Schools, robot clubs and company training courses keep asking us for a micromouse learning kit: a small robot that the learner solders, screws together and programs to find its own way through a maze. I expect about 500 kits a year. The contest maze fixes a lot. Cells are 180 mm, walls are 12 thick and 50 high, so the corridor is 168 clear, and floor joints can stand 1 mm proud. The robot has to turn round on the spot with at least 10 mm spare on each side, and see walls ahead and to both sides. It should do 1 m/s and get there from rest within one cell. The program must know the distance travelled to half a millimetre, without a beginner having to tune a control loop.

Give it half an hour on a charge from an 11.1 V three-cell hobby pack, because our customers already own the balance chargers. The pack must come out without tools. Ready to run, it should stay under 600 g and within 140 x 90 x 90 mm for the classroom boxes. Expect rough hands: 30 N from a thumb on the buttons, 30 N from a hand leaning on the nose, 30 N when the nose is shoved into a wall. Learners use an ordinary soldering iron. The controller can come finished, with wireless and USB-C, but it must unplug. Leave at least 30 spare solder holes at 2.54 mm for their own circuit.

Parts and our labour should stay under 170 euros a kit. We're a small sheet-metal and machining shop that also does boards. There's money for one small, simple mould and no more, and one person packs all the kits.

The designer's answer:

**What a 168 mm corridor and a half-millimetre count ask for**

Turning on the spot means two driven wheels on one line, steered by the difference of their speeds. I put the axle near the middle of the length. With 10 mm spare on each side, everything must stay within 74 mm of the axle's centre.

For the drive I size at the 600 g limit. Reaching 1 m/s within 180 mm takes 1²/(2 x 0.18) = 2.8 m/s², or 1.7 N at the floor. On a 24 mm wheel radius that is 0.020 N m a wheel.

Small geared DC motors would do it and weigh less, but they need encoders and a speed loop, which the beginner would have to tune. Stepper motors count distance by themselves and need no gearbox, which also helps the price. A 1.8 degree motor in half steps gives 400 pulses a turn; with a 48 mm tyre that is π x 48/400 = 0.377 mm. Full steps would give 0.75 mm and fail. The motors I choose are rated 0.06 N m running, three times the need, and 0.09 holding. The price of this choice is that a slipped step goes unnoticed.

Two 42 mm square motors stand back to back, 3 mm apart, each with its wheel straight on the shaft. Motor length decides the width: 24 mm motors put the hub ends 73 mm apart, while 34 mm ones would make it 93, over the box. The pair weighs about 320 g, most of the robot.

**Getting the motors low enough, but not too low**

The motor sits on the base plate. A 48 mm tyre puts the axle at 24, the motor's underside at 3, and the underside of a 1.2 mm plate at 1.8. A 46 mm tyre would leave 0.8, less than a floor joint. A larger wheel would gain clearance but make the pulses coarser and ask for more torque, so I stay at 48.

Nothing may hang below the plate except the skids, so its four screws are countersunk flush. The two skids are alike: low turned PET cones 1.2 thick, because joints arrive from any side when the robot spins. With the plate level, each clears the floor by 0.6. At rest the tail is down, in hard braking the nose. The ramp is 1.1 high, so a 1 mm joint meets a slope.

The thickness has little room either way. A 0.8 skid at the nose would, in braking, leave the plate's front edge 1.8 - 62/56 = 0.7 off the floor, where it catches a full joint. With one skid on a joint and the other on the floor, the base rises by up to 56/103.5 = 0.54 at the axle. Skids 1.3 thick would clear by only 0.5, and so lift the tyres.

The plate is laser-cut 5052 aluminium, black anodised. Separate motor brackets would add two pieces and their screws to every kit, so I bend a flange up from the plate at each side. Only the motor's two lower screws are used. Their heads must be low: the wheel starts 1.8 mm outside the flange. A 0.8 head leaves 1.0, and an ordinary 3 mm cap head would foul.

The wheel is turned from 6061 aluminium, with a 44 mm rim 7.5 wide. A boss behind its web stops on the inner ring of the motor's bearing and sets the track without a gauge. One M3 set screw bears on the shaft's flat, reached through a hole in the rim. The tyre covers that hole, so it goes on afterwards with a peelable adhesive. This is a trade-off: taking a wheel off means peeling its tyre. The tyre gets the one mould we can afford.

**Three decks, because the walls are only 50 high**

One large board would be simplest, but the motors reach 45 and their terminals 47.5. A board over them sits too high for sensors that must look at a 50 mm wall. So a half-round sensor board stands ahead of the motors, underside at 36.5, on two acetal spacers 33.5 long. Four emitters lie above it at 41.4 and 43.0, and four phototransistors hang below at 32.8, with the board between them. The outer pairs look ahead; the inner pairs look 60 degrees to the sides.

The main board goes over everything, its top at 58.7. It carries two upright stepper drivers, buttons, lamps, buzzer, current trimmer and the spare grid. A power board at the rear, on 40 mm spacers, holds the battery socket, 3 A fuse, main switch and motor switch. Four 2 x 4 pin connectors join the decks and are all that holds the main board, so it lifts off without tools. The controller plugs into two 2 x 14 sockets on top.

All parts on the three learner's boards have leads, a rule that also binds the battery cut-off, the emitters' transistors and the resistors. The drivers' 23 leads are only 1.27 apart, but they crank into two rows 4.5 apart, which leaves 2.54 within a row for the iron. Boards are drilled and routed FR4, 1.6 thick.

**A battery that leaves sideways**

I choose a 950 mAh pack, 52 x 35 x 15.5. Laid flat behind the motors it would run from 27 to 62 behind the axle, past the plate's end at 59. On edge it ends at 42.5. Hook-and-loop holds its front face to a 3 mm cork pad stuck on the motors, which keeps it 3 mm behind the tyre and away from the heat. It peels 4 mm rearward, still 3 mm short of the rear spacers, and slides out to the right. One connector's solder tails stand over the pack, so a small printed nylon guard caps them.

Each motor's six leads run up to a keyed plug under the main board, with slack, nearly all of it looped over the motors, so that they can be plugged in with the board lifted. The pack's four-wire lead goes to the power board.

Assembly runs upward: skids, motors, wheels, set screws, tyres; then liner, pad and tape; spacers; sensor and power boards; harnesses, main board, controller, and the battery last.

**Hands and walls**

- Thumb, 30 N: the main board spans 48.7 between its rear connectors, 30 x 48.7/4 = 365 N mm, or 34 MPa on a 25 mm strip, where FR4 bears about 300. An outer button sends about 24 N to one rear spacer. The right connector stands 10 ahead of its spacer, so the power board sees 24 x 10/5.1 = 47 MPa on a 12 mm strip. The spacer is 30.5 from the tail skid; on the 34 mm long rear of the plate that is 732/8.2 = 89 MPa, under half of 5052's yield of about 190. So hard a push also tips the robot until a rear corner of the plate meets the floor. The buttons lie about 7 behind the rear connectors, so the front ones feel a 3 N pull.
- Wall, 30 N at the sensor board's edge: if the front spacers took it all, 15 x 33.5 = 503 N mm each, 25 MPa at the threaded section, against acetal's yield of about 65. The plate's 46 mm neck ahead of the motors sees 30 x 35/11 = 95 MPa. The plate's own nose is 1 mm behind the board's, so it soon meets the wall and shares the push.
- Hand on the nose, 30 N: this point lies 13 mm ahead of the front connectors, so the rear ones feel a 5 N pull over 16 pins; at the board's edge, 31 ahead, it is 12 N. The front spacers take about 18 to 21 N each, less than a rear one does under the thumb.

**Against the brief**

- Turning: met. The farthest corner is 67 from the centre, leaving 17 each side.
- 1 mm joints: not shown yet; only the nominal sizes pass, with the tail down or the nose. When hard braking drops the nose skid, its ramp's top is 1.7 - 61 x 0.6/56 = 1.05 off the floor and the plate's front edge 1.8 - 62 x 0.6/56 = 1.14. With the tail down, the ramp's top there is at 1.04. The tyres stay on the floor as either skid rides over, by 0.6 - 0.54 = 0.06. Tyre, plate, skid and glue can vary by more than that, so their tolerances have to be worked out; if they don't fit, the tyre must grow after all, and the skids a little with it, since a larger tyre alone doesn't lift the ramps' tops in a tilt.
- Seeing walls: missed so far. Every optical axis lies below 50, but the circuit of the emitters' transistors and the resistors has to be worked out, and their places on the boards with it. Range and aim are then to be tested.
- 1 m/s within a cell: met on rated torque (400 rpm); on a nearly empty pack, to be tested.
- Half-millimetre count without tuning: one pulse is 0.377, and there is no loop to tune. Over a long run it is to be tested, since 0.1 mm on the tyre's diameter shifts every cell by 0.4. Two such cells already pass half a millimetre, so the learners' program starts with a measured run: the robot drives 4775 pulses, about ten cells, and the learner types in the length measured on the floor. The program takes its travel per pulse from that. Measured to 1 mm, it leaves 0.1 a cell, so after five cells at the latest the half millimetre is no longer assured. By then the program must correct its count on the maze's walls, which would also show up a slipped step; how is still to be worked out.
- Half an hour: to be tested. At an estimated 1.5 A mean, 0.95/1.5 gives 38 minutes; at a steady 2.1 A only 27. Turning the motor current down helps.
- Pack out without tools: met. Customers' chargers: open. The pack's only lead is the four-wire balance lead, and some chargers need a main lead too, so we must ask which kind they own.
- Wall push: met on the figures above. Thumb and hand on the nose: strong enough on those figures, but the connectors' grip is to be tested.
- Mass: met, about 525 g of the 600. Size: met, 122 x 74 x 79.5 within 140 x 90 x 90.
- Ordinary iron, unplugging controller with wireless and USB-C: met. Spare holes: met, 35.
- Cost: not costed. Bent flanges, direct drive without encoders, and a single mould serve it, but parts and labour have to be added up against the 170 euros before release. Packing by one person: met, as 500 kits a year are only about two a working day.

Two weak spots remain. So low and long a base takes a change of floor slope of only about 1.2 degrees (0.6/56 + 0.6/53.5 = 0.022). And the pack has no protection of its own, so it relies on the fuse and on the program, which must stop the drivers at 10 V. A learner's program can fail at that, and a pack run too flat can catch fire on its next charge: the power board needs a cut-off circuit that, whatever the program does, disconnects the pack at 10 V or when any one cell falls to 3 V, because two cells at 3.6 can hide a third at 2.8. That is missed so far: the circuit, what it draws itself from a flat pack, and its room beside the fuse have to be worked out.

The model that follows has neither the cut-off nor the emitters' transistors and the resistors yet. All of them hold up its release.

design.py (build123d, millimetres) builds the pieces and their assembly, and ends with product, the parts list, where each made piece names the folder of its shop programs. Its other words: bodies: what moves as one, the first standing still; joins: how the copies of a body hold; joints: a tree, each at 0 in the pose drawn; rolls: how it runs on the floor; cables: drawn only; order: each copy with the way it comes from, and how far; show: about six seconds of the product at work; along: threaded on before the wire is fixed; yearly: how many are made in a year; spec: the ratings, loads, sizes and flows of such a product; drives: what moves each axis. Part 1 of 2:

FILE: design.py
"""+x runs along the axle to the left wheel, the nose points to -y."""
import math
from collections import namedtuple

from build123d import *


# Wheel and tyre
TYRE_D = 48
RIM_D = 44
RIM_W = 7.5
RIM_WALL = 1
WEB_T = 1.2
DISH_R = 1.5
HUB_D = 9
HUB_L = 8
HUB_CHAMFER = 1.2
EDGE_BREAK = 0.3
BORE_D = 5  # H7, for a NEMA 17 shaft
WINDOW_D = 11
WINDOW_PCD = 26
EYE_D = 2
EYE_PCD = 23.5
WINDOWS = 4
SET_SCREW_Z = 4.2
SET_SCREW_L = 4
KEY_HOLE_D = 3.2  # in the rim, in line with the set screw
BOSS_D, BOSS_R = 7.4, 0.4  # behind the web: it stops on the inner ring of the motor's bearing, which sets the track
LIP_D, LIP_W = 45, 0.8  # on the rim's inner edge: the tyre's stop, sunk in its side
TYRE_BOND = 0.04  # the tyre is moulded at its running size; this is the room, on the diameter, for its adhesive
TYRE_EDGE_R = 0.5
WHEEL_X = 28.5  # inner face
WHEEL_TURN = 14  # set screw ahead of straight down
AXLE_Z = TYRE_D / 2

# Stepper motor: NEMA 17 face
MOTOR_S = 42
MOTOR_X = 25.5  # mounting face
MOTOR_PITCH = 31
MOTOR_CORNER_R = 4
MOTOR_EDGE = 1.5
PILOT_D = 22
PILOT_H = 2
FRONT_COVER_L = 7.5
STACK_L = 9.5
REAR_COVER_L = 7
STACK_CHAMFER = 4.5
OUTLET = (5, 13, 2.5)  # the terminal block on top of the motor: along the shaft, wide, proud
LEAD_PITCH = 2

# The motor's inside: eight wound poles, a 50-tooth rotor and two ball bearings
YOKE_D = 36
POLES = 8
POLE_W = 3.4
SHOE_T = 1.6
SHOE_ANGLE = 40
POLE_TEETH = 6
ROTOR_D = 22
ROTOR_TEETH = 50
TOOTH_W = 0.6
TOOTH_H = 0.6
AIR_GAP = 0.1
MAGNET_D, MAGNET_L = 18, 1
COIL_T, COIL_L = 2.2, 3.6
BEARING_D, BEARING_W, INNER_RING_D = 16, 5, 7.5  # 625
FRONT_BEARING_Z = -4
SHAFT_D = 4.99
SHAFT_FLAT, SHAFT_FLAT_L = 0.5, 4
TIE_HEAD_D, TIE_HEAD_H, TIE_SCREW_L = 5.4, 2, 17
MOTOR_L = FRONT_COVER_L + STACK_L + REAR_COVER_L
STACK_Z = -FRONT_COVER_L - STACK_L
REAR_BEARING_Z = STACK_Z - 0.5 - BEARING_W
OUTLET_Z = STACK_Z - OUTLET[0] / 2
BOSS_L = WHEEL_X - MOTOR_X - FRONT_BEARING_Z - BEARING_W

# Base plate
BASE_Z = 1.8
BASE_T = 1.2
BASE_W = 74
BASE_REAR = 59
WHEEL_BAY = 50
NOSE_TIP_R = 2
TAIL_TIP_R = 3
TAIL_CORNER_R = 7
BEND_R = BASE_T
RELIEF_X = 23
RELIEF_R = 1.2
FLANGE_H = 12.2
FLANGE_CORNER_R = 1
CRADLE_D = PILOT_D + 0.2  # locates the motor's pilot
SCREW_HOLE_D, COUNTERSINK_D = 3.6, 5  # the screws lie flush with the underside
FLANGE_HOLE_D = 3.6  # leaves 0.3 for the motor to settle on the base or in the cradle
BASE_TOP = BASE_Z + BASE_T
BEND_X = MOTOR_X - BEND_R
FLANGE_HOLES = [(side * MOTOR_PITCH / 2, AXLE_Z - MOTOR_PITCH / 2 - BASE_Z) for side in (1, -1)]  # y, and height over the underside

# Skids: low cones that ride up a floor joint from any side. With the base level each clears the floor by 0.6,
# so the tyres stay loaded over a 1 mm step or a 1.2 degree change of slope; at rest the tail skid is down, in hard braking the nose skid
SKID_D, SKID_FLAT_D, SKID_T, SKID_LAND = 16, 6, 1.2, 0.1
SKIDS_Y = (-53, 50.5)  # nose, tail

# Spacers and their screws
M3, M3_PITCH, M3_CORE = 3, 0.5, 2.5
SPACER_D = 6
FRONT_SPACER_L, REAR_SPACER_L = 33.5, 40
SPACER_THREAD_L, SPACER_DRILL_L = 8.5, 10.5
FRONT_SPACERS = [(side * 25.6, -42.8) for side in (1, -1)]
REAR_SPACERS = [(side * 30.5, 52.5) for side in (1, -1)]
HEAD_D, HEAD_H, HEAD_KEY = 5.5, 0.8, 2
SPACER_SCREW_L, BASE_SCREW_L, MOTOR_SCREW_L = 8, 8, 5

# Boards
BOARD_T = 1.6
BOARD_HOLE_D = 3.2
DECK_W = 73
NOSE_Y = -26  # centre of the round noses
MAIN_REAR, MAIN_CORNER_R = 57.3, 8
SENSOR_R = 37
POWER_FRONT, POWER_CORNER_R = 41, 7
POWER_LOBE, POWER_LOBE_AT, POWER_LOBE_R = (15, 7), (-24.5, 42), 1  # under the right rear header
GUARD, GUARD_WALL, GUARD_FLOOR, GUARD_R = (12.6, 7.6, 2.5), 1.2, 0.8, 0.6  # caps that header's tails, over the battery
CONTROLLER_W, CONTROLLER_L, CONTROLLER_Y = 34, 36, -2.8
PITCH = 2.54  # headers: 0.64 square pins at 2.54
PIN, TAIL = 0.64, 3
BAR_H, PIN_OUT = 2.5, 6
BAR_GROOVE = (0.3, 0.6)  # across the ends of the controller's bars: deep, high
LAND_T, FILLET_D, FILLET_H = 0.06, 1.7, 1.1  # a solder joint on its land
SOCKET_H = 8.5
FRONT_STACK = 10.5  # the front headers' two bars, overall
SENSOR_Z = BASE_TOP + FRONT_SPACER_L  # undersides
POWER_Z = BASE_TOP + REAR_SPACER_L
MAIN_Z = SENSOR_Z + BOARD_T + FRONT_STACK + SOCKET_H
CONTROLLER_Z = MAIN_Z + BOARD_T + SOCKET_H + BAR_H
REAR_STACK = MAIN_Z - SOCKET_H - POWER_Z - BOARD_T
BOARD_Z = {"Main board": MAIN_Z, "Sensor board": SENSOR_Z, "Power board": POWER_Z, "Controller board": CONTROLLER_Z}
SPARE_GRID, SPARE_AT, SPARE_HOLE_D = (5, 7), (29.2, -10.3), 0.9

# Parts on the boards
DRIVER_W, DRIVER_H, DRIVER_T, DRIVER_LIFT = 31, 16, 4.8, 4.8  # Sanken ZIP23
DRIVER_SHOULDER, DRIVER_CROWN_W, DRIVER_TAB_T = 9.6, 16.4, 1.7
DRIVER_SKIN, DRIVER_LIP_W, DRIVER_NOTCH = 0.4, 19.5, 1  # the moulding wraps the tab's ends and the middle of its top
DRIVER_HOLE_D, DRIVER_HOLE_PITCH, DRIVER_HOLE_Z = 3.2, 24.4, 13
DRIVER_ROWS, DRIVER_ROOT, DRIVER_LEAD_W = (-3.4, 1.1), -0.4, 0.7
DRIVER_KNEES = (1.8, 3.6)  # heights between which the leads crank out to their rows
LED_D, LED_L, LED_FLANGE_D, LED_FLANGE_H, LED_LIFT = 5, 8.7, 5.8, 1, 1
WIRE = 0.5
FRONT_EMITTER, SIDE_EMITTER = (3.3, 5.2), (4.9, 2.6)  # height of the axis, reach of the leads
RECEIVER_LEADS = (3.7, 2.5)
RECEIVER_D, RECEIVER_L, RECEIVER_FLANGE_D, RECEIVER_LENS_D = 4.7, 4.8, 5.4, 3.9  # TO-18
RECEIVER_AHEAD = 2.8  # of its emitter's pads
SIDE_AIM = 60  # from straight ahead
CAN_D, CAN_H, CAN_TOP_D = 10, 16, 7.6
CERAMIC, CERAMIC_LIFT = (3.8, 2.2, 3.6), 1.6
BUTTON_S, BUTTON_BODY_H, BUTTON_COVER_T, BUTTON_H, PLUNGER_D, BUTTON_TRAVEL = 6, 3.1, 0.4, 7, 3.4, 0.25
BUTTON_PITCH, BUTTON_Y = 11.7, 52
TRIMMER_S, TRIMMER_H, TRIMMER_ROTOR_D = 6.8, 5, 3.2
BUZZER_D, BUZZER_H = 17, 7
BUZZER_SLOT, BUZZER_SLOTS, BUZZER_TURN = (0.6, 0.9, 2), 4, 30  # round its foot: deep, wide, high
XH_PITCH, XH_W, XH_H, XH_WALL, XH_FLOOR, XH_MATED = 2.5, 5.75, 7, 0.8, 2, 9.8  # JST XH
SWITCH, SWITCH_LEVER, SWITCH_TRAVEL = (12.7, 8, 6.9), (4, 3, 3), 4
REGULATOR = (11.6, 8.5, 10.4)
FUSE = (8.5, 4, 7.7)
MODULE, MODULE_CAN, MODULE_CAN_Y = (18, 25.5, 0.8), (15.8, 17.6, 2.3), -2.9  # ESP32-S3-WROOM-1
USB_W, USB_H, USB_L, USB_WALL = 8.94, 3.26, 7.3, 0.3  # USB Type-C receptacle
USB_LUG = (1.2, 0.6, USB_WALL)
# The standard pattern of the 16-pin receptacle (GCT USB4105): plated slots (x, y, length) for the shell's legs, and two peg holes
USB_SLOTS, USB_SLOT_W = [(x, y, long) for x in (-4.32, 4.32) for y, long in ((-1.075, 1.4), (3.105, 1.7))], 0.6
USB_PEGS, USB_PEG_D, USB_PEG_HOLE_D = [(x, 2.605) for x in (-2.89, 2.89)], 0.5, 0.65
USB_LEG_L = 1
RESET, RESET_KEY, RESET_TRAVEL = (3, 4, 1.5), (1.7, 2.4, 0.7), 0.2
BOOT, BOOT_TRAVEL = (6.6, 2.7, 1.4), 1.5

# Battery: three 503448 cells with their tabs at the right end. It stands on a liner on the base and is held by its front face, on hook-and-loop,
# to a pad on the motors, which stops it 3 short of the tyre and keeps their heat off it. It peels off rearward, with no lift
PACK, PACK_R, PACK_X = (52, 15.5, 35), 3, -9
PAD_L, PAD_W, PAD_T, PAD_R, PAD_X = 36, 16, 3, 1, -5.5
TAPE_T = 1.5  # hook and loop, each
PACK_PEEL = 4  # rearward, before it slides out to the right
LINER_T = 1
PAD_Y, PAD_Z = MOTOR_S / 2, BASE_TOP + LINER_T + PACK[2] / 2
PACK_Y = PAD_Y + PAD_T + 2 * TAPE_T + PACK[1] / 2
PACK_WAYS = 4  # its lead: minus, the two cell taps for the balance charger, plus


def row(count, pitch):
    return [(k - (count - 1) / 2) * pitch for k in range(count)]


def grid(columns, rows):
    return [(x, y) for y in row(rows, PITCH) for x in row(columns, PITCH)]


def line(count, pitch):
    return [(x, 0) for x in row(count, pitch)]


def ahead(x, y, turn, far):
    """The point that lies so far along the aim of a sensor, which looks along its own -y."""
    return x + far * math.sin(math.radians(turn)), y - far * math.cos(math.radians(turn))


# Each kind of part: its pieces (the last is soldered), the places of its leads, and their drill
Kind = namedtuple("Kind", "pieces pins drill")
MODULE_PADS = ([(-8.75, 5.26 - k * 1.27) for k in range(14)] + [(x, -12.5) for x in row(12, 1.27)]
               + [(8.75, -11.25 + k * 1.27) for k in range(14)])
KINDS = {
    "driver": Kind(["Driver", "Driver tab", "Driver leads"], [(x, DRIVER_ROWS[k % 2]) for k, x in enumerate(row(23, PITCH / 2))], 1.0),
    "lamp": Kind(["Lamp", "Lamp leads"], line(2, PITCH), 0.8),
    "front emitter": Kind(["Front emitter", "Front emitter leads"], line(2, PITCH), 0.8),
    "side emitter": Kind(["Side emitter", "Side emitter leads"], line(2, PITCH), 0.8),
    "receiver": Kind(["Receiver lens", "Receiver"], line(2, PITCH), 0.8),
    "electrolytic": Kind(["Electrolytic sleeve", "Electrolytic can"], line(2, 5), 0.8),
    "ceramic": Kind(["Ceramic capacitor", "Ceramic leads"], line(2, PITCH), 0.8),
    "button": Kind(["Button body", "Button frame"], [(x, y) for x in (-2.25, 2.25) for y in (-3.25, 3.25)], 1.0),
    "trimmer": Kind(["Trimmer", "Trimmer rotor", "Trimmer leads"], [(0, -PITCH), (-PITCH, 0), (0, PITCH)], 0.8),
    "buzzer": Kind(["Buzzer", "Buzzer leads"], line(2, 10), 0.8),
    "controller socket": Kind(["Controller socket", "Controller contacts"], grid(2, 14), 1.0),
    "controller header": Kind(["Controller header", "Controller pins"], grid(2, 14), 1.0),
    "deck socket": Kind(["Deck socket", "Deck contacts"], grid(2, 4), 1.0),
    "front header": Kind(["Front header", "Front pins"], grid(2, 4), 1.0),
    "rear header": Kind(["Rear header", "Rear pins"], grid(2, 4), 1.0),
    "motor socket": Kind(["Motor socket", "Motor socket pins"], line(6, XH_PITCH), 1.0),
    "battery socket": Kind(["Battery socket", "Battery socket pins"], line(PACK_WAYS, XH_PITCH), 1.0),
    "switch": Kind(["Switch lever", "Switch"], line(3, 4.7), 1.3),
    "regulator": Kind(["Regulator", "Regulator leads"], [(x, -2) for x in row(3, PITCH)], 0.8),
    "fuse": Kind(["Fuse", "Fuse leads"], line(2, 2 * PITCH), 0.8),
    "module": Kind(["Module", "Module can", "Module pads"], [], 0),
    "usb": Kind(["USB tongue", "USB shell"], [], 0),
    "reset": Kind(["Reset button", "Reset switch"], [], 0),
    "boot": Kind(["Boot lever", "Boot switch"], [], 0),
}

# Where each sits: board, reference, kind, x, y, turn, and whether it hangs under the board
Seat = namedtuple("Seat", "board ref kind x y turn under", defaults=(0, False))
DECK_SEATS = [(24.13, -31.5, 0), (-24.13, -31.5, 0), (24.13, 47.6, 0), (-24.6, 42.5, 90)]
CONTROLLER_ROWS = [(side * 5.5 * PITCH, CONTROLLER_Y) for side in (1, -1)]
FRONT_SENSORS = [(side * 32.4, -27.7, 0) for side in (1, -1)]
SIDE_SENSORS = [(side * 1.75, -54.2, side * SIDE_AIM) for side in (1, -1)]
NOSE_LAMPS = [(20.5, -48.7), (7.7, -56.3), (-7.7, -56.3), (-20.5, -48.7)]
SEATS = [
    *[Seat("Main board", f"U{k}", "driver", side * 16.4, 26) for k, side in ((1, 1), (2, -1))],
    *[Seat("Main board", f"D{k}", "lamp", *at, 90) for k, at in enumerate([*NOSE_LAMPS, (30.5, 4), (-23.5, 52)], 1)],
    *[Seat("Main board", f"SW{k}", "button", x, BUTTON_Y) for k, x in enumerate(row(3, BUTTON_PITCH), 1)],
    Seat("Main board", "C1", "electrolytic", 0, 37.8),
    *[Seat("Main board", f"C{k}", "ceramic", *at) for k, at in enumerate([(10.5, 18.3), (-10.5, 18.3), (0, 30.6), (31.3, 51, 90)], 2)],
    Seat("Main board", "C6", "ceramic", 0, 7.5),  # under the controller
    Seat("Main board", "RV1", "trimmer", 30, 13.8),
    Seat("Main board", "BZ1", "buzzer", 0, -11.2),
    *[Seat("Main board", f"A{k}", "controller socket", *at) for k, at in enumerate(CONTROLLER_ROWS, 1)],
    *[Seat("Main board", f"J{k}", "deck socket", *at, True) for k, at in enumerate(DECK_SEATS, 3)],
    *[Seat("Main board", f"J{k}", "motor socket", side * 15.5, 32.5, 0, True) for k, side in ((7, 1), (8, -1))],
    # the logic supply hangs under the main board
    Seat("Main board", "U3", "regulator", 0, 43, 180, True),
    *[Seat("Main board", f"C{k}", "ceramic", x, 44, 90, True) for k, x in enumerate(row(2, 16), 7)],
    *[Seat("Sensor board", f"J{k}", "front header", *at) for k, at in enumerate(DECK_SEATS[:2], 1)],
    *[Seat("Sensor board", f"D{k}", "front emitter", *at) for k, at in enumerate(FRONT_SENSORS, 1)],
    *[Seat("Sensor board", f"D{k}", "side emitter", *at) for k, at in enumerate(SIDE_SENSORS, 3)],
    *[Seat("Sensor board", f"Q{k}", "receiver", *ahead(*at, RECEIVER_AHEAD), at[2], True) for k, at in enumerate(FRONT_SENSORS + SIDE_SENSORS, 1)],
    *[Seat("Sensor board", f"C{k}", "ceramic", *at, 90) for k, at in enumerate([(x, y) for y in (-46.3, -39) for x in (11.5, -11.5)], 1)],
    *[Seat("Power board", f"J{k}", "rear header", *at) for k, at in enumerate(DECK_SEATS[2:], 1)],
    # the power board's parts
    Seat("Power board", "J3", "battery socket", 0, 55.5, 0, True),
    *[Seat("Power board", f"SW{k}", "switch", x, 52) for k, x in enumerate(row(2, 26), 1)],
    Seat("Power board", "F1", "fuse", 31.8, 45),  # its tails stand clear of the battery
    *[Seat("Controller board", f"J{k}", "controller header", *at, 0, True) for k, at in enumerate(CONTROLLER_ROWS, 1)],
    Seat("Controller board", "U1", "module", 0, 2.35),
    Seat("Controller board", "J3", "usb", -1.2, -18.15),
    Seat("Controller board", "SW1", "reset", -9.4, -16.6),
    Seat("Controller board", "SW2", "boot", 7.6, -17),
]
SPARE_HOLES = [(SPARE_AT[0] + x, SPARE_AT[1] + y) for x, y in grid(*SPARE_GRID)]
UP = (Align.CENTER, Align.CENTER, Align.MIN)
DOWN = (Align.CENTER, Align.CENTER, Align.MAX)


def place(seat):
    """A part is drawn with its board's face at z = 0 and its leads pointing down."""
    face = BOARD_Z[seat.board] + (0 if seat.under else BOARD_T)
    return Pos(seat.x, seat.y, face) * Rot(0, 0, seat.turn) * Rot(0, 180 * seat.under, 0)


def on_board(seat, points):
    return [tuple((place(seat) * Pos(*p)).position)[:2] for p in points]


def seat_of(kind):
    return next(s for s in SEATS if s.kind == kind)


def places(piece):
    return [place(s) for s in SEATS if piece in KINDS[s.kind].pieces]


# ---------------------------------------------------------------- chassis

def base_plan(reach):
    """The flat of the base, with the two tabs for the motors drawn out to x = reach."""
    with BuildSketch() as plan:
        with Locations((0, -WHEEL_BAY / 2)):
            Circle(BASE_W / 2)
            Rectangle(BASE_W, BASE_W, align=(Align.CENTER, Align.MIN), mode=Mode.SUBTRACT)
        with Locations((0, WHEEL_BAY / 2)):
            Rectangle(BASE_W, BASE_REAR - WHEEL_BAY / 2, align=(Align.CENTER, Align.MIN))
        Rectangle(2 * RELIEF_X, WHEEL_BAY)
        Rectangle(2 * reach, MOTOR_S)
        for x, y, radius in ((BASE_W / 2, -WHEEL_BAY / 2, NOSE_TIP_R), (BASE_W / 2, WHEEL_BAY / 2, TAIL_TIP_R), (BASE_W / 2, BASE_REAR, TAIL_CORNER_R),
                             (RELIEF_X, -WHEEL_BAY / 2, RELIEF_R), (RELIEF_X, WHEEL_BAY / 2, RELIEF_R),
                             (RELIEF_X, -MOTOR_S / 2, RELIEF_R), (RELIEF_X, MOTOR_S / 2, RELIEF_R)):
            fillet(plan.vertices().filter_by(lambda v: math.dist((abs(v.X), v.Y), (x, y)) < 0.01), radius)
        with Locations(*FRONT_SPACERS, *REAR_SPACERS):
            Circle(SCREW_HOLE_D / 2, mode=Mode.SUBTRACT)
    return plan.sketch


def flange_face():
    """A motor flange above its bend: x across, y the height over the base's underside."""
    with BuildSketch() as face:
        with Locations((0, BASE_T + BEND_R)):
            Rectangle(MOTOR_S, FLANGE_H - BASE_T - BEND_R, align=(Align.CENTER, Align.MIN))
        fillet(face.vertices().group_by(Axis.Y)[-1], FLANGE_CORNER_R)
        with Locations((0, AXLE_Z - BASE_Z)):
            Circle(CRADLE_D / 2, mode=Mode.SUBTRACT)
    return face.sketch


def make_base_plate():
    plan, face = base_plan(BEND_X), flange_face()
    with BuildPart() as base:
        with BuildSketch(Plane.XZ):
            with Locations((BEND_X, BASE_T + BEND_R)):
                Circle(BEND_R + BASE_T)
                Circle(BEND_R, mode=Mode.SUBTRACT)
                Rectangle(BEND_R + BASE_T, BEND_R + BASE_T, align=(Align.MIN, Align.MAX), mode=Mode.INTERSECT)
        extrude(amount=MOTOR_S / 2, both=True)
        extrude(Plane.YZ.offset(MOTOR_X) * face, BASE_T, dir=(1, 0, 0))
        with Locations(Plane.YZ.offset(MOTOR_X + BASE_T)), Locations(*FLANGE_HOLES):
            Hole(FLANGE_HOLE_D / 2, BASE_T)
        mirror(about=Plane.YZ)
        extrude(plan, BASE_T, dir=(0, 0, 1))
        with Locations(*[Location((x, y, 0), (180, 0, 0)) for x, y in FRONT_SPACERS + REAR_SPACERS]):
            CounterSinkHole(SCREW_HOLE_D / 2, COUNTERSINK_D / 2, BASE_T, 90)
    return base.part


def make_skid():
    with BuildPart() as skid:
        with BuildSketch(Plane.XZ):
            Polygon((0, 0), (SKID_FLAT_D / 2, 0), (SKID_D / 2, SKID_T - SKID_LAND), (SKID_D / 2, SKID_T), (0, SKID_T), align=None)
        revolve(axis=Axis.Z)
    return skid.part


def make_spacer(length):
    point = M3_CORE / 2 / math.tan(math.radians(59))
    with BuildPart() as spacer:
        with BuildSketch(Plane.XZ):
            Polygon((M3 / 2, 0), (SPACER_D / 2 - EDGE_BREAK, 0), (SPACER_D / 2, EDGE_BREAK), (SPACER_D / 2, length / 2), (0, length / 2),
                    (0, SPACER_DRILL_L + point), (M3_CORE / 2, SPACER_DRILL_L), (M3_CORE / 2, SPACER_THREAD_L), (M3 / 2, SPACER_THREAD_L), align=None)
        revolve(axis=Axis.Z)
        mirror(about=Plane.XY.offset(length / 2))
    return spacer.part


def make_front_spacer():
    return make_spacer(FRONT_SPACER_L)


def make_rear_spacer():
    return make_spacer(REAR_SPACER_L)


def make_low_head_screw(length):
    with BuildPart() as screw:
        Cylinder(HEAD_D / 2, HEAD_H, align=UP)
        fillet(screw.edges().sort_by(Axis.Z)[-1], EDGE_BREAK)
        Cylinder(M3 / 2, length, align=DOWN)
        chamfer(screw.edges().sort_by(Axis.Z)[0], EDGE_BREAK)
        with BuildSketch(Plane.XY.offset(HEAD_H)):
            RegularPolygon(HEAD_KEY / 2, 6, major_radius=False)
        extrude(amount=-1.5, mode=Mode.SUBTRACT)
    return screw.part


def make_base_screw():
    with BuildPart() as screw:
        Cylinder(M3 / 2, BASE_SCREW_L, align=DOWN)
        chamfer(screw.edges().sort_by(Axis.Z)[0], EDGE_BREAK)
        Cone(M3 / 2, COUNTERSINK_D / 2, (COUNTERSINK_D - M3) / 2, align=DOWN)
        with BuildSketch():
            RegularPolygon(HEAD_KEY / 2, 6, major_radius=False)
        extrude(amount=-1.5, mode=Mode.SUBTRACT)
    return screw.part


def make_battery_pad():
    with BuildPart() as pad:
        with BuildSketch():
            RectangleRounded(PAD_L, PAD_W, PAD_R)
        extrude(amount=PAD_T)
    return pad.part


def make_battery_liner():
    with BuildPart() as liner:
        with BuildSketch():
            RectangleRounded(PACK[0], PACK[1], PAD_R)
        extrude(amount=LINER_T)
    return liner.part


def make_tape():
    with BuildPart() as tape:
        Box(PAD_L, PAD_W, TAPE_T, align=UP)
    return tape.part


def make_pin_guard():
    long, wide, high = GUARD
    with BuildPart() as guard:
        with BuildSketch():
            RectangleRounded(long, wide, GUARD_WALL + GUARD_R)
        extrude(amount=high)
        fillet(guard.faces().sort_by(Axis.Z)[0].edges(), GUARD_R)
        with BuildSketch(Plane.XY.offset(GUARD_FLOOR)):
            RectangleRounded(long - 2 * GUARD_WALL, wide - 2 * GUARD_WALL, GUARD_R)
        extrude(amount=high, mode=Mode.SUBTRACT)
    return guard.part


# ---------------------------------------------------------------- wheel: axis z, set screw along +x

def make_wheel():
    rim, hub = RIM_D / 2 - RIM_WALL, HUB_D / 2
    with BuildPart() as wheel:
        with BuildSketch(Plane.XZ) as section:
            Polygon((BORE_D / 2, -BOSS_L), (BOSS_D / 2, -BOSS_L), (BOSS_D / 2, 0), (LIP_D / 2, 0), (LIP_D / 2, LIP_W), (RIM_D / 2, LIP_W), (RIM_D / 2, RIM_W),
                    (rim, RIM_W), (rim, WEB_T), (hub, WEB_T), (hub, HUB_L), (BORE_D / 2, HUB_L), align=None)
            corners = lambda *points: section.vertices().filter_by(lambda v: any(math.dist((v.X, v.Y), p) < 0.01 for p in points))
            fillet(corners((rim, WEB_T), (hub, WEB_T)), DISH_R)
            fillet(corners((BOSS_D / 2, 0)), BOSS_R)
            chamfer(corners((hub, HUB_L)), HUB_CHAMFER)
            chamfer(corners((BORE_D / 2, -BOSS_L), (LIP_D / 2, 0), (RIM_D / 2, RIM_W)), EDGE_BREAK)
        revolve(axis=Axis.Z)
        with PolarLocations(WINDOW_PCD / 2, WINDOWS):
            Hole(WINDOW_D / 2)
        with PolarLocations(EYE_PCD / 2, WINDOWS, 180 / WINDOWS):
            Hole(EYE_D / 2)
        with Locations(Location((0, 0, SET_SCREW_Z), (0, 90, 0))):
            Cylinder(M3 / 2, HUB_D, align=UP, mode=Mode.SUBTRACT)
            with Locations((0, 0, HUB_D)):
                Cylinder(KEY_HOLE_D / 2, RIM_D / 2, align=UP, mode=Mode.SUBTRACT)
    return wheel.part


def make_tyre():
    with BuildPart() as tyre:
        Cylinder(TYRE_D / 2, RIM_W, align=UP)
        fillet(tyre.edges().filter_by(GeomType.CIRCLE), TYRE_EDGE_R)
        Hole((RIM_D + TYRE_BOND) / 2)
        Cylinder((LIP_D + TYRE_BOND) / 2, LIP_W, align=UP, mode=Mode.SUBTRACT)
    return tyre.part


def make_set_screw():
    with BuildPart() as screw:
        Cylinder(M3 / 2, SET_SCREW_L, align=DOWN)
        chamfer(screw.edges().sort_by(Axis.Z)[0], 0.35)
        with BuildSketch():
            RegularPolygon(1.5 / 2, 6, major_radius=False)
        extrude(amount=-1.5, mode=Mode.SUBTRACT)
    return screw.part


# ---------------------------------------------------------------- motor: face at z = 0, shaft along +z, terminal block at +y

def make_motor_front_cover():
    with BuildPart() as cover:
        with BuildSketch():
            RectangleRounded(MOTOR_S, MOTOR_S, MOTOR_CORNER_R)
        extrude(amount=-FRONT_COVER_L)
        chamfer(cover.faces().sort_by(Axis.Z)[-1].edges(), MOTOR_EDGE)
        Cylinder(PILOT_D / 2, PILOT_H, align=UP)
        chamfer(cover.edges().sort_by(Axis.Z)[-1], EDGE_BREAK)
        with Locations((0, 0, FRONT_BEARING_Z)):
            Cylinder(YOKE_D / 2, FRONT_COVER_L, align=DOWN, mode=Mode.SUBTRACT)
            Cylinder(BEARING_D / 2, BEARING_W, align=UP, mode=Mode.SUBTRACT)
        Hole(HUB_D / 2)
        with GridLocations(MOTOR_PITCH, MOTOR_PITCH, 2, 2):
            CounterSinkHole(M3 / 2, M3 / 2 + EDGE_BREAK, counter_sink_angle=90)
    return cover.part


def make_motor_stator():
    bore = ROTOR_D / 2 + AIR_GAP
    with BuildPart() as stator:
        with BuildSketch(Plane.XY.offset(STACK_Z)) as lamination:
            Rectangle(MOTOR_S, MOTOR_S)
            chamfer(lamination.vertices(), STACK_CHAMFER)
            Circle(YOKE_D / 2, mode=Mode.SUBTRACT)
            Circle(bore + SHOE_T)
            with PolarLocations((YOKE_D / 2 + bore) / 2, POLES):
                Rectangle(YOKE_D / 2 - bore + 1, POLE_W)
            Circle(bore, mode=Mode.SUBTRACT)
            with PolarLocations(bore, POLES, 180 / POLES):
                Rectangle(3 * SHOE_T, bore * math.radians(360 / POLES - SHOE_ANGLE), mode=Mode.SUBTRACT)
            for turn in row(POLE_TEETH - 1, 360 / ROTOR_TEETH):
                with PolarLocations(bore, POLES, turn):
                    Rectangle(2 * TOOTH_H, TOOTH_W, mode=Mode.SUBTRACT)
            with GridLocations(MOTOR_PITCH, MOTOR_PITCH, 2, 2):
                Circle(BOARD_HOLE_D / 2, mode=Mode.SUBTRACT)
        extrude(amount=STACK_L)
    return stator.part


def make_motor_coils():
    with BuildPart() as coils:
        for turn in range(0, 360, 360 // POLES):
            with BuildSketch(Plane.YZ.rotated((0, 0, turn)).offset(ROTOR_D / 2 + AIR_GAP + SHOE_T + 0.3)):
                with Locations((0, STACK_Z + STACK_L / 2)):
                    RectangleRounded(POLE_W + 2 * COIL_T, STACK_L + 2 * COIL_T, COIL_T)
                    Rectangle(POLE_W, STACK_L, mode=Mode.SUBTRACT)
            extrude(amount=COIL_L)
    return coils.part


def make_motor_rear_cover():
    with BuildPart() as cover:
        with BuildSketch(Plane.XY.offset(-MOTOR_L)):
            RectangleRounded(MOTOR_S, MOTOR_S, MOTOR_CORNER_R)
        extrude(amount=REAR_COVER_L)
        chamfer(cover.faces().sort_by(Axis.Z)[0].edges(), EDGE_BREAK)
        with Locations((0, 0, STACK_Z)):
            Cylinder(YOKE_D / 2, COIL_T + 1, align=DOWN, mode=Mode.SUBTRACT)
            Cylinder(BEARING_D / 2, BEARING_W + 1, align=DOWN, mode=Mode.SUBTRACT)
            Hole(HUB_D / 2)
            with Locations((0, MOTOR_S / 2)):
                Box(OUTLET[1], MOTOR_S - YOKE_D + 3, OUTLET[0], align=DOWN, mode=Mode.SUBTRACT)
        with Locations(Plane.XY.offset(-MOTOR_L).reverse()):
            with GridLocations(MOTOR_PITCH, MOTOR_PITCH, 2, 2):
                CounterBoreHole(BOARD_HOLE_D / 2, TIE_HEAD_D / 2 + 0.2, TIE_HEAD_H)
    return cover.part


def make_motor_terminal():
    with BuildPart() as block:
        with Locations((0, YOKE_D / 2, OUTLET_Z)):
            Box(OUTLET[1], (MOTOR_S - YOKE_D) / 2 + OUTLET[2], OUTLET[0], align=(Align.CENTER, Align.MIN, Align.CENTER))
        chamfer(block.faces().sort_by(Axis.Y)[-1].edges(), EDGE_BREAK)
    return block.part


def make_motor_tie_screws():
    with BuildPart() as screws:
        with Locations((0, 0, TIE_HEAD_H - MOTOR_L)), GridLocations(MOTOR_PITCH, MOTOR_PITCH, 2, 2):
            Cylinder(TIE_HEAD_D / 2, TIE_HEAD_H, align=DOWN)
            Cylinder(M3 / 2, TIE_SCREW_L, align=UP)
        with Locations((0, 0, -MOTOR_L)), GridLocations(MOTOR_PITCH, MOTOR_PITCH, 2, 2):
            Box(3, 0.7, 2, mode=Mode.SUBTRACT)
            Box(0.7, 3, 2, mode=Mode.SUBTRACT)
    return screws.part


def make_motor_bearings():
    """Outer rings, balls and shields; the inner rings turn with the rotor."""
    with BuildPart() as bearings:
        with Locations((0, 0, FRONT_BEARING_Z), (0, 0, REAR_BEARING_Z)):
            Cylinder(BEARING_D / 2, BEARING_W, align=UP)
        Hole(INNER_RING_D / 2 + 0.025)
        chamfer(bearings.edges().filter_by(GeomType.CIRCLE), EDGE_BREAK)
    return bearings.part


def make_motor_wave_washer():
    with BuildPart() as washer:
        with Locations((0, 0, REAR_BEARING_Z)):
            Cylinder(BEARING_D / 2 - 0.1, 0.5, align=DOWN)
        Hole(BEARING_D / 2 - 2)
    return washer.part


def make_motor_rotor():
    """Shaft, the bearings' inner rings, magnet and two toothed caps half a tooth apart; the flat lies at +x."""
    cap = (STACK_L - MAGNET_L) / 2
    with BuildPart() as rotor:
        with Locations((0, 0, REAR_BEARING_Z)):
            Cylinder(SHAFT_D / 2, WHEEL_X + HUB_L - MOTOR_X - REAR_BEARING_Z, align=UP)
        chamfer(rotor.edges().sort_by(Axis.Z)[-1], EDGE_BREAK)
        with Locations((0, 0, REAR_BEARING_Z)):
            Cylinder(INNER_RING_D / 2, FRONT_BEARING_Z + BEARING_W - REAR_BEARING_Z, align=UP)
        with Locations((0, 0, REAR_BEARING_Z + BEARING_W + 0.05)):
            Cylinder(HUB_D / 2, FRONT_BEARING_Z - REAR_BEARING_Z - BEARING_W - 0.1, align=UP)
        with Locations((0, 0, STACK_Z + cap)):
            Cylinder(MAGNET_D / 2, MAGNET_L, align=UP)
        for z, turn in ((STACK_Z, 0), (STACK_Z + cap + MAGNET_L, 180 / ROTOR_TEETH)):
            with BuildSketch(Plane.XY.offset(z)):
                Circle(ROTOR_D / 2)
                with PolarLocations(ROTOR_D / 2, ROTOR_TEETH, turn):
                    Rectangle(2 * TOOTH_H, TOOTH_W, mode=Mode.SUBTRACT)
            extrude(amount=cap)
        with Locations((SHAFT_D / 2, 0, WHEEL_X - MOTOR_X + SET_SCREW_Z)):
            Box(2 * SHAFT_FLAT, SHAFT_D, SHAFT_FLAT_L, mode=Mode.SUBTRACT)
    return rotor.part


# ---------------------------------------------------------------- boards

def board_outline(board):
    with BuildSketch() as outline:
        if board == "Main board":
            with Locations((0, NOSE_Y)):
                Rectangle(DECK_W, MAIN_REAR - NOSE_Y, align=(Align.CENTER, Align.MIN))
                fillet(outline.vertices().group_by(Axis.Y)[-1], MAIN_CORNER_R)
                Circle(DECK_W / 2)
        elif board == "Sensor board":
            with Locations((0, NOSE_Y)):
                Circle(SENSOR_R)
                Rectangle(2 * SENSOR_R, SENSOR_R, align=(Align.CENTER, Align.MIN), mode=Mode.SUBTRACT)
        elif board == "Power board":
            with Locations((0, POWER_FRONT)):
                Rectangle(DECK_W, BASE_REAR - POWER_FRONT, align=(Align.CENTER, Align.MIN))
            fillet(outline.vertices().group_by(Axis.Y)[-1], POWER_CORNER_R)
            with Locations(POWER_LOBE_AT):
                RectangleRounded(*POWER_LOBE, POWER_LOBE_R)
        else:
            with Locations((0, CONTROLLER_Y)):
                Rectangle(CONTROLLER_W, CONTROLLER_L)
    return outline.sketch


def make_board(board, holes=(), hole_d=BOARD_HOLE_D):
    outline = board_outline(board)
    drills = [(on_board(s, KINDS[s.kind].pins), KINDS[s.kind].drill) for s in SEATS if s.board == board] + [(holes, hole_d)]
    with BuildPart() as bare:
        with BuildSketch():
            add(outline)
            for points, d in drills:
                if points:
                    with Locations(*points):
                        Circle(d / 2, mode=Mode.SUBTRACT)
        extrude(amount=BOARD_T)
    return bare.part


def make_main_board():
    return make_board("Main board", SPARE_HOLES, SPARE_HOLE_D)


def make_sensor_board():
    return make_board("Sensor board", FRONT_SPACERS)


def make_power_board():
    return make_board("Power board", REAR_SPACERS)


def make_controller_board():
    bare = make_board("Controller board")
    usb = seat_of("usb")
    with BuildPart() as board:
        add(bare)
        with BuildSketch(), Locations((usb.x, usb.y)):
            for x, y, long in USB_SLOTS:
                with Locations((x, y)):
                    SlotOverall(long, USB_SLOT_W, 90)
            with Locations(*USB_PEGS):
                Circle(USB_PEG_HOLE_D / 2)
        extrude(amount=BOARD_T, mode=Mode.SUBTRACT)
    return board.part


# ---------------------------------------------------------------- parts on the boards

def make_leads(kind, top, side=WIRE):
    with BuildPart() as leads:
        with Locations(*[(x, y, -TAIL) for x, y in KINDS[kind].pins]):
            Box(side, side, TAIL + top, align=UP)
    return leads.part


def make_solder(kind, lead=(PIN, PIN)):
    """A part's joints on the upper face of its board, whichever side the part is on."""
    face = Plane.XY.offset(-BOARD_T - LAND_T).reverse() if seat_of(kind).under else Plane.XY.offset(LAND_T)
    with BuildPart() as joints:
        with Locations(*[Pos(x, y) * face.location for x, y in KINDS[kind].pins]):
            Cone(FILLET_D / 2, max(lead) * 0.75, FILLET_H, align=UP)
            Box(*lead, FILLET_H, align=UP, mode=Mode.SUBTRACT)
    return joints.part


def driver_holes():
    return Locations(*[(x, DRIVER_LIFT + DRIVER_HOLE_Z) for x in row(2, DRIVER_HOLE_PITCH)])


def make_driver_tab():
    with BuildPart() as tab:
        with BuildSketch(Plane.XZ.offset(-DRIVER_T / 2)) as plate:
            with Locations((0, DRIVER_LIFT + DRIVER_H)):
                Rectangle(DRIVER_W - 2 * DRIVER_SKIN, DRIVER_H - 3, align=(Align.CENTER, Align.MAX))
                chamfer(plate.vertices().group_by(Axis.Y)[-1], DRIVER_NOTCH)
                Rectangle(DRIVER_LIP_W, DRIVER_SKIN, align=(Align.CENTER, Align.MAX), mode=Mode.SUBTRACT)
            with driver_holes():
                Circle(DRIVER_HOLE_D / 2, mode=Mode.SUBTRACT)
        extrude(amount=DRIVER_TAB_T)
    return tab.part


def make_driver():
    tab = make_driver_tab()
    with BuildPart() as body:
        with BuildSketch(Plane.XZ) as face:
            with Locations((0, DRIVER_LIFT)):
                Rectangle(DRIVER_W, DRIVER_SHOULDER, align=(Align.CENTER, Align.MIN))
                Rectangle(DRIVER_CROWN_W, DRIVER_H, align=(Align.CENTER, Align.MIN))
            fillet(face.vertices().group_by(Axis.Y)[1].filter_by(lambda v: abs(v.X) < DRIVER_W / 2 - 1), 2.5)
        extrude(amount=DRIVER_T / 2, both=True)
        chamfer(body.faces().sort_by(Axis.Y)[0].edges(), EDGE_BREAK)
        with BuildSketch(Plane.XZ.offset(-DRIVER_T / 2)):
            with Locations((0, DRIVER_LIFT)):
                Rectangle(DRIVER_W, DRIVER_H - DRIVER_NOTCH, align=(Align.CENTER, Align.MIN))
                Rectangle(DRIVER_LIP_W, DRIVER_H, align=(Align.CENTER, Align.MIN))
            with driver_holes():
                Circle(DRIVER_HOLE_D / 2, mode=Mode.SUBTRACT)
        extrude(amount=DRIVER_TAB_T)
        add(tab, mode=Mode.SUBTRACT)
        with BuildSketch(Plane.XZ.offset(DRIVER_T / 2)):  # ejector marks
            with Locations((0, DRIVER_LIFT + DRIVER_HOLE_Z), *[(x, DRIVER_LIFT + 3) for x in row(2, DRIVER_HOLE_PITCH)]):
                Circle(1.5)
        extrude(amount=-0.1, mode=Mode.SUBTRACT)
    return body.part


def make_driver_leads():
    with BuildPart() as leads:
        for x, y in KINDS["driver"].pins:
            with BuildSketch(Plane.YZ.offset(x)):
                with BuildLine():
                    FilletPolyline((y, -TAIL), (y, DRIVER_KNEES[0]), (DRIVER_ROOT, DRIVER_KNEES[1]), (DRIVER_ROOT, DRIVER_LIFT), radius=WIRE)
                trace(line_width=WIRE)
            extrude(amount=DRIVER_LEAD_W / 2, both=True)
    return leads.part


def lead_frame():
    """Anvil and post, which the lens is cast round."""
    with BuildPart() as frame:
        with Locations((-0.45, 0)):
            Box(2.2, WIRE, 2.6, align=UP)
        with Locations((PITCH / 2, 0)):
            Box(0.7, WIRE, 2.6, align=UP)
    return frame.part


def led_lens(seat):
    """A 5 mm lamp whose flange stands on the plane."""
    with BuildPart() as lens:
        with Locations(seat):
            Cylinder(LED_FLANGE_D / 2, LED_FLANGE_H, align=UP)
            Cylinder(LED_D / 2, LED_L - LED_D / 2, align=UP)
            with Locations((0, 0, LED_L - LED_D / 2)):
                Sphere(LED_D / 2, arc_size1=0, align=UP)
    return lens.part


def make_lamp_leads():
    legs, frame = make_leads("lamp", LED_LIFT + 2), lead_frame()
    with BuildPart() as leads:
        add(legs)
        with Locations((0, 0, LED_LIFT + 2)):
            add(frame)
    return leads.part


def make_lamp():
    lens, leads = led_lens(Plane.XY.offset(LED_LIFT)), make_lamp_leads()
    with BuildPart() as lamp:
        add(lens)
        add(leads, mode=Mode.SUBTRACT)
    return lamp.part


def aim(height, reach):
    """The plane of a sensor's flange; it looks along -y."""
    return Plane((0, -reach, height), x_dir=(1, 0, 0), z_dir=(0, -1, 0))


def bent_leads(height, reach):
    with BuildPart() as leads:
        for x in row(2, PITCH):
            with BuildSketch(Plane.YZ.offset(x)) as side:
                Polygon((-WIRE / 2, -TAIL), (WIRE / 2, -TAIL), (WIRE / 2, height + WIRE / 2), (-reach, height + WIRE / 2),
                        (-reach, height - WIRE / 2), (-WIRE / 2, height - WIRE / 2), align=None)
                for corner, radius in ((WIRE / 2, 2 * WIRE), (-WIRE / 2, WIRE)):
                    fillet(side.vertices().sort_by_distance((corner, height + corner, 0))[0], radius)
            extrude(amount=WIRE / 2, both=True)
    return leads.part


def make_emitter_leads(height, reach):
    bent, frame = bent_leads(height, reach + 2), lead_frame()
    with BuildPart() as leads:
        add(bent)
        with Locations(aim(height, reach + 2)):
            add(frame)
    return leads.part


def make_emitter(height, reach):
    lens, leads = led_lens(aim(height, reach)), make_emitter_leads(height, reach)
    with BuildPart() as emitter:
        add(lens)
        add(leads, mode=Mode.SUBTRACT)
    return emitter.part


def make_receiver():
    leads = bent_leads(*RECEIVER_LEADS)
    with BuildPart() as can:
        with Locations(aim(*RECEIVER_LEADS)):
            Cylinder(RECEIVER_FLANGE_D / 2, 0.5, align=UP)
            Cylinder(RECEIVER_D / 2, RECEIVER_L, align=UP)
            fillet(can.faces().sort_by(Axis.Y)[0].edges(), EDGE_BREAK)  # the rim, rolled over the lens
            with Locations((0, 0, RECEIVER_L)):
                Cylinder(RECEIVER_LENS_D / 2, 0.5, align=DOWN, mode=Mode.SUBTRACT)
        add(leads)
    return can.part


def make_receiver_lens():
    height, reach = RECEIVER_LEADS
    with BuildPart() as lens:
        with Locations(aim(height, reach + RECEIVER_L - 0.5)):
            Cylinder(RECEIVER_LENS_D / 2, 1.7, align=UP)
        fillet(lens.edges().sort_by(Axis.Y)[0], 1.4)
    return lens.part


def make_electrolytic_can():
    leads = make_leads("electrolytic", 0.3)
    with BuildPart() as can:
        with Locations((0, 0, 0.3)):
            Cylinder(CAN_TOP_D / 2, CAN_H - 0.4, align=UP)
        with Locations((0, 0, CAN_H - 0.1)), PolarLocations(0, 2, angular_range=180):  # vent
            Box(CAN_TOP_D - 2, 0.2, 0.2, mode=Mode.SUBTRACT)
        add(leads)
    return can.part


def make_electrolytic_sleeve():
    with BuildPart() as sleeve:
        Cylinder(CAN_D / 2, CAN_H, align=UP)
        fillet(sleeve.edges().filter_by(GeomType.CIRCLE), 0.7)
        with Locations((0, 0, 2.6)):
            Torus(CAN_D / 2 + 0.5, 1, mode=Mode.SUBTRACT)
        Hole(CAN_TOP_D / 2)
    return sleeve.part


def make_ceramic_capacitor():
    with BuildPart() as bead:
        with Locations((0, 0, CERAMIC_LIFT + 0.8)):
            Box(*CERAMIC[:2], CERAMIC[2] - 0.8, align=UP)
        fillet(bead.edges(), 1)
        with Locations(*[(x, y, CERAMIC_LIFT) for x, y in KINDS["ceramic"].pins]):
            Cone(0.4, 0.55, 1.9, align=UP)
    return bead.part


def button_pegs():
    return GridLocations(BUTTON_S - 1.6, BUTTON_S - 1.6, 2, 2)


def make_button_body():
    with BuildPart() as body:
        Box(BUTTON_S, BUTTON_S, BUTTON_BODY_H, align=UP)
        with Locations((0, 0, BUTTON_BODY_H)):
            with button_pegs():
                Cylinder(0.5, BUTTON_COVER_T + 0.4, align=UP)
            Cylinder(PLUNGER_D / 2 + 0.4, 0.6 + BUTTON_TRAVEL, align=DOWN, mode=Mode.SUBTRACT)
    return body.part


def make_button_frame():
    legs = make_leads("button", 1.5)
    with BuildPart() as frame:
        with BuildSketch(Plane.XY.offset(BUTTON_BODY_H)):
            Rectangle(BUTTON_S, BUTTON_S)
            Circle(PLUNGER_D / 2 + 0.05, mode=Mode.SUBTRACT)
            with button_pegs():
                Circle(0.5, mode=Mode.SUBTRACT)
        extrude(amount=BUTTON_COVER_T)
        add(legs)
    return frame.part


def make_plunger():
    with BuildPart() as plunger:
        with Locations((0, 0, BUTTON_BODY_H)):
            Cone(PLUNGER_D / 2, PLUNGER_D / 2 - 0.2, BUTTON_H - BUTTON_BODY_H, align=UP)
            fillet(plunger.edges().sort_by(Axis.Z)[-1], EDGE_BREAK)
            Cylinder(PLUNGER_D / 2 + 0.35, 0.6, align=DOWN)
    return plunger.part


def make_trimmer():
    with BuildPart() as body:
        Box(TRIMMER_S, TRIMMER_S, TRIMMER_H, align=UP)
        chamfer(body.faces().sort_by(Axis.Z)[-1].edges(), 0.2)
        with Locations(*[(TRIMMER_S / 2, y) for y in row(2, 3.4)]):
            Box(0.8, 1.2, TRIMMER_H, align=UP, mode=Mode.SUBTRACT)
        with Locations((0, 0, TRIMMER_H)):
            Hole(TRIMMER_ROTOR_D / 2 + 0.05, 2)
    return body.part


def make_trimmer_rotor():
    with BuildPart() as rotor:
        with Locations((0, 0, TRIMMER_H)):
            Cylinder(TRIMMER_ROTOR_D / 2, 2, align=DOWN)
            with PolarLocations(0, 2, 30, 180):
                Box(TRIMMER_ROTOR_D - 0.6, 0.55, 1.6, mode=Mode.SUBTRACT)
    return rotor.part


def make_buzzer():
    with BuildPart() as buzzer:
        Cylinder(BUZZER_D / 2, BUZZER_H, align=UP)
        fillet(buzzer.edges().sort_by(Axis.Z)[-1], 0.8)
        with Locations((0, 0, BUZZER_H)):
            Hole(1, 3)
        with PolarLocations(BUZZER_D / 2, BUZZER_SLOTS, BUZZER_TURN):
            Box(*BUZZER_SLOT, align=(Align.MAX, Align.CENTER, Align.MIN), mode=Mode.SUBTRACT)
    return buzzer.part


def make_header_bar(rows, stack=BAR_H):
    """One bar on the board and, on a stacking header, a second that the socket seats on."""
    with BuildPart() as bar:
        for z in {0, stack - BAR_H}:
            with BuildSketch(Plane.XY.offset(z)):
                Rectangle(2 * PITCH, rows * PITCH)
                with GridLocations(2 * PITCH, PITCH, 2, rows - 1):
                    RegularPolygon(0.35, 4, mode=Mode.SUBTRACT)
                with Locations(*grid(2, rows)):
                    Rectangle(PIN, PIN, mode=Mode.SUBTRACT)
            extrude(amount=BAR_H)
    return bar.part


def make_controller_header():
    deep, high = BAR_GROOVE
    bar = make_header_bar(14)
    with BuildPart() as header:
        add(bar)
        with Locations(*[(0, y, BAR_H / 2) for y in row(2, 14 * PITCH)]):
            Box(2 * PITCH, 2 * deep, high, mode=Mode.SUBTRACT)
    return header.part


def make_header_pins(kind, stack=BAR_H):
    return make_leads(kind, stack + PIN_OUT, PIN)


def make_socket(rows):
    with BuildPart() as strip:
        Box(2 * PITCH, rows * PITCH, SOCKET_H, align=UP)
        with Locations(*grid(2, rows)):
            Box(1.2, 1.2, SOCKET_H, align=UP, mode=Mode.SUBTRACT)
    return strip.part


def make_contacts(kind):
    """Spring contacts, drawn 0.02 closer than the pin that they grip; their mouths lie below the strip's lead-in."""
    tails = make_leads(kind, 0, PIN)
    with BuildPart() as contacts:
        with Locations(*KINDS[kind].pins):
            Box(1.2, 1.2, SOCKET_H - 1, align=UP)
            with Locations((0, 0, SOCKET_H - PIN_OUT - 0.5)):
                Box(PIN - 0.02, PIN - 0.02, PIN_OUT, align=UP, mode=Mode.SUBTRACT)
        add(tails)
    return contacts.part


def make_xh_socket(ways):
    span = (ways - 1) * XH_PITCH
    with BuildPart() as shroud:
        Box(span + 4.9, XH_W, XH_H, align=UP)
        with Locations((0, 0, XH_FLOOR)):
            Box(span + 4.9 - 2 * XH_WALL, XH_W - 2 * XH_WALL, XH_H, align=UP, mode=Mode.SUBTRACT)
            with Locations(*[(x, XH_W / 2) for x in row(2, span)]):  # keyways
                Box(1.2, 3 * XH_WALL, XH_H, align=UP, mode=Mode.SUBTRACT)
        with Locations(*line(ways, XH_PITCH)):
            Box(PIN, PIN, XH_FLOOR, align=UP, mode=Mode.SUBTRACT)
    return shroud.part


def make_xh_plug(ways):
    span = (ways - 1) * XH_PITCH
    with BuildPart() as plug:
        with Locations((0, 0, XH_FLOOR)):
            Box(span + 4.8 - 2 * XH_WALL, XH_W - 2 * XH_WALL - 0.1, XH_MATED - XH_FLOOR, align=UP)
            chamfer(plug.faces().sort_by(Axis.Z)[0].edges(), EDGE_BREAK)
            with Locations(*[(x, XH_W / 2 - XH_WALL, 1) for x in row(2, span)]):  # keys
                Box(1, 1.4, XH_H - XH_FLOOR - 1, align=UP)
            with Locations(*line(ways, XH_PITCH)):
                Box(PIN - 0.02, PIN - 0.02, XH_H - XH_FLOOR, align=UP, mode=Mode.SUBTRACT)
        with Locations((0, 0, XH_MATED)):  # finger grip
            Box(span + 4.8, XH_W - 2 * XH_WALL - 0.1, 1, align=DOWN)
    return plug.part


def make_switch():
    long, deep, high = SWITCH
    pins = make_leads("switch", 0, 0.85)
    with BuildPart() as body:
        Box(long, deep, high, align=UP)
        with Locations((0, deep / 2, high / 2)):
            Box(SWITCH_LEVER[0] + SWITCH_TRAVEL, 4, SWITCH_LEVER[2] + 0.1, mode=Mode.SUBTRACT)
        add(pins)
    return body.part


def make_switch_lever():
    wide, out, high = SWITCH_LEVER
    with BuildPart() as lever:
        with Locations((SWITCH_TRAVEL / 2, SWITCH[1] / 2 - 1.95, SWITCH[2] / 2)):
            Box(wide, out + 1.95, high, align=(Align.CENTER, Align.MIN, Align.CENTER))
        chamfer(lever.faces().sort_by(Axis.Y)[-1].edges(), EDGE_BREAK)
    return lever.part


def make_block(size, radius):
    with BuildPart() as block:
        Box(*size, align=UP)
        fillet(block.edges(), radius)
    return block.part


def make_module_pads():
    with BuildPart() as pads:
        for x, y in MODULE_PADS:
            with Locations(Location((x, y, 0), (0, 0, 90 * (y == MODULE_PADS[14][1])))):
                Box(0.9, 0.8, MODULE[2] + 0.03, align=UP)
    return pads.part


def make_module():
    pads = make_module_pads()
    with BuildPart() as carrier:
        Box(*MODULE, align=UP)
        add(pads, mode=Mode.SUBTRACT)
    return carrier.part

def make_module_can():
    with BuildPart() as can:
        with BuildSketch(Plane.XY.offset(MODULE[2])):
            with Locations((0, MODULE_CAN_Y)):
                RectangleRounded(*MODULE_CAN[:2], 0.4)
        extrude(amount=MODULE_CAN[2])
        fillet(can.faces().sort_by(Axis.Z)[-1].edges(), 0.25)
        with Locations((-5.5, MODULE_CAN_Y - 6.5, MODULE[2] + MODULE_CAN[2])):  # vent
            Hole(0.4, 0.5)
    return can.part


def usb_lugs():
    """The insulator's two lugs, which lock in windows of the shell."""
    return Locations(*[(x, USB_L / 2 - 0.6, USB_H) for x in row(2, 4)])


def make_usb_shell():
    with BuildPart() as shell:
        with BuildSketch(Plane.XZ):
            with Locations((0, USB_H / 2)):
                RectangleRounded(USB_W, USB_H, 1.3)
                RectangleRounded(USB_W - 2 * USB_WALL, USB_H - 2 * USB_WALL, 1, mode=Mode.SUBTRACT)
        extrude(amount=USB_L / 2, both=True)
        with Locations(*[(x, -0.8, USB_H) for x in row(2, 4)]):  # spring lances
            Box(1.4, 3, 2 * USB_WALL, mode=Mode.SUBTRACT)
            with Locations((0, -0.2)):
                Box(0.8, 2.6, USB_WALL, align=DOWN)
        with usb_lugs():
            Box(*USB_LUG, align=DOWN, mode=Mode.SUBTRACT)
        with Locations(*USB_PEGS):
            Cylinder(USB_PEG_HOLE_D / 2, 2 * USB_WALL, align=UP, mode=Mode.SUBTRACT)
        for x, y, long in USB_SLOTS:
            with Locations((x, y, -USB_LEG_L)):
                Box(USB_WALL, long - USB_SLOT_W, USB_LEG_L + USB_H / 2, align=UP)
    return shell.part


def make_usb_tongue():
    with BuildPart() as tongue:
        with BuildSketch(Plane.XZ.offset(-USB_L / 2)):
            with Locations((0, USB_H / 2)):
                RectangleRounded(USB_W - 2 * USB_WALL, USB_H - 2 * USB_WALL, 1)
        extrude(amount=1.4)
        with Locations((0, 0.4, USB_H / 2)):
            Box(6.7, USB_L - 1.8, 0.7)
        with usb_lugs():
            Box(*USB_LUG, align=DOWN)
        with Locations(*[(x, y, USB_WALL) for x, y in USB_PEGS]):
            Cylinder(USB_PEG_D / 2, USB_LEG_L, align=DOWN)
    return tongue.part


def make_reset_switch():
    with BuildPart() as body:
        Box(*RESET, align=UP)
        chamfer(body.edges().filter_by(Axis.Z), EDGE_BREAK)
        Box(1.6, RESET[1] + 0.8, 0.3, align=UP)
        with BuildSketch(Plane.XY.offset(RESET[2])):
            RectangleRounded(RESET_KEY[0] + 0.1, RESET_KEY[1] + 0.1, 0.55)
        extrude(amount=-0.3 - RESET_TRAVEL, mode=Mode.SUBTRACT)
    return body.part


def make_reset_button():
    with BuildPart() as button:
        with BuildSketch(Plane.XY.offset(RESET[2] - 0.3)):
            RectangleRounded(*RESET_KEY[:2], 0.5)
        extrude(amount=RESET_KEY[2] + 0.3)
    return button.part


def make_boot_switch():
    with BuildPart() as body:
        Box(*BOOT, align=UP)
        with Locations(*[(x, BOOT[1] / 2) for x in row(3, 2)]):
            Box(0.5, 2, 0.2, align=UP)
        with GridLocations(BOOT[0], BOOT[1] - 0.6, 2, 2):
            Box(0.6, 0.6, 0.3, align=UP)
    return body.part


def make_boot_lever():
    with BuildPart() as lever:
        with Locations((-BOOT_TRAVEL / 2, -BOOT[1] / 2, 0.2)):
            Box(1.3, 1.5, 1, align=(Align.CENTER, Align.MAX, Align.MIN))
    return lever.part


# ---------------------------------------------------------------- the robot

SIDES = (1, -1)  # left, right


def on_axle(side, x, turn=0):
    """z outward along the axle, y up."""
    return Plane((side * x, 0, AXLE_Z), x_dir=(0, side, 0), z_dir=(side, 0, 0)).location * Rot(0, 0, turn)


MOTORS = [on_axle(side, MOTOR_X) for side in SIDES]
ROTORS = [on_axle(side, MOTOR_X, -90 - side * WHEEL_TURN) for side in SIDES]
WHEELS = [at * Pos(0, 0, WHEEL_X - MOTOR_X) for at in ROTORS]
SET_SCREWS = [at * Pos(SHAFT_D / 2 - SHAFT_FLAT + SET_SCREW_L, 0, SET_SCREW_Z) * Rot(0, 90, 0) for at in WHEELS]
MOTOR_SCREWS = [at * Pos(x, -MOTOR_PITCH / 2, BASE_T) for at in MOTORS for x in row(2, MOTOR_PITCH)]
BASE_SCREWS = [Pos(*at, BASE_Z) * Rot(180, 0, 0) for at in FRONT_SPACERS + REAR_SPACERS]
SPACER_SCREWS = [Pos(*at, SENSOR_Z + BOARD_T) for at in FRONT_SPACERS] + [Pos(*at, POWER_Z + BOARD_T) for at in REAR_SPACERS]
PAD_FACE = Pos(PAD_X, PAD_Y, PAD_Z) * Rot(-90, 0, 0)  # z rearward


def fitted(piece, shape):
    return [at * shape for at in places(piece)]


if __name__ == "__main__":
    buttons, plunger = places("Button body"), make_plunger()
    assembly = Compound(children=[
        Pos(0, 0, BASE_Z) * make_base_plate(),  # Base plate-1
        *[Pos(0, y, BASE_Z - SKID_T) for y in SKIDS_Y] * make_skid(),  # Skid
        *[Pos(*at, BASE_TOP) for at in FRONT_SPACERS] * make_front_spacer(),  # Front spacer
        *[Pos(*at, BASE_TOP) for at in REAR_SPACERS] * make_rear_spacer(),  # Rear spacer
        *BASE_SCREWS * make_base_screw(),  # Base screw
        *SPACER_SCREWS * make_low_head_screw(SPACER_SCREW_L),  # Spacer screw
        *MOTOR_SCREWS * make_low_head_screw(MOTOR_SCREW_L),  # Motor screw
        *MOTORS * make_motor_front_cover(),  # Motor front cover
        *MOTORS * make_motor_stator(),  # Motor stator
        *MOTORS * make_motor_coils(),  # Motor coils
        *MOTORS * make_motor_rear_cover(),  # Motor rear cover
        *MOTORS * make_motor_terminal(),  # Motor terminal
        *MOTORS * make_motor_tie_screws(),  # Motor tie screws
        *MOTORS * make_motor_bearings(),  # Motor bearings
        *MOTORS * make_motor_wave_washer(),  # Motor wave washer
        *ROTORS * make_motor_rotor(),  # Motor rotor
        *WHEELS * make_wheel(),  # Wheel
        *WHEELS * make_tyre(),  # Tyre
        *SET_SCREWS * make_set_screw(),  # Set screw
        Pos(0, 0, MAIN_Z) * make_main_board(),  # Main board-1
        Pos(0, 0, SENSOR_Z) * make_sensor_board(),  # Sensor board-1
        Pos(0, 0, POWER_Z) * make_power_board(),  # Power board-1
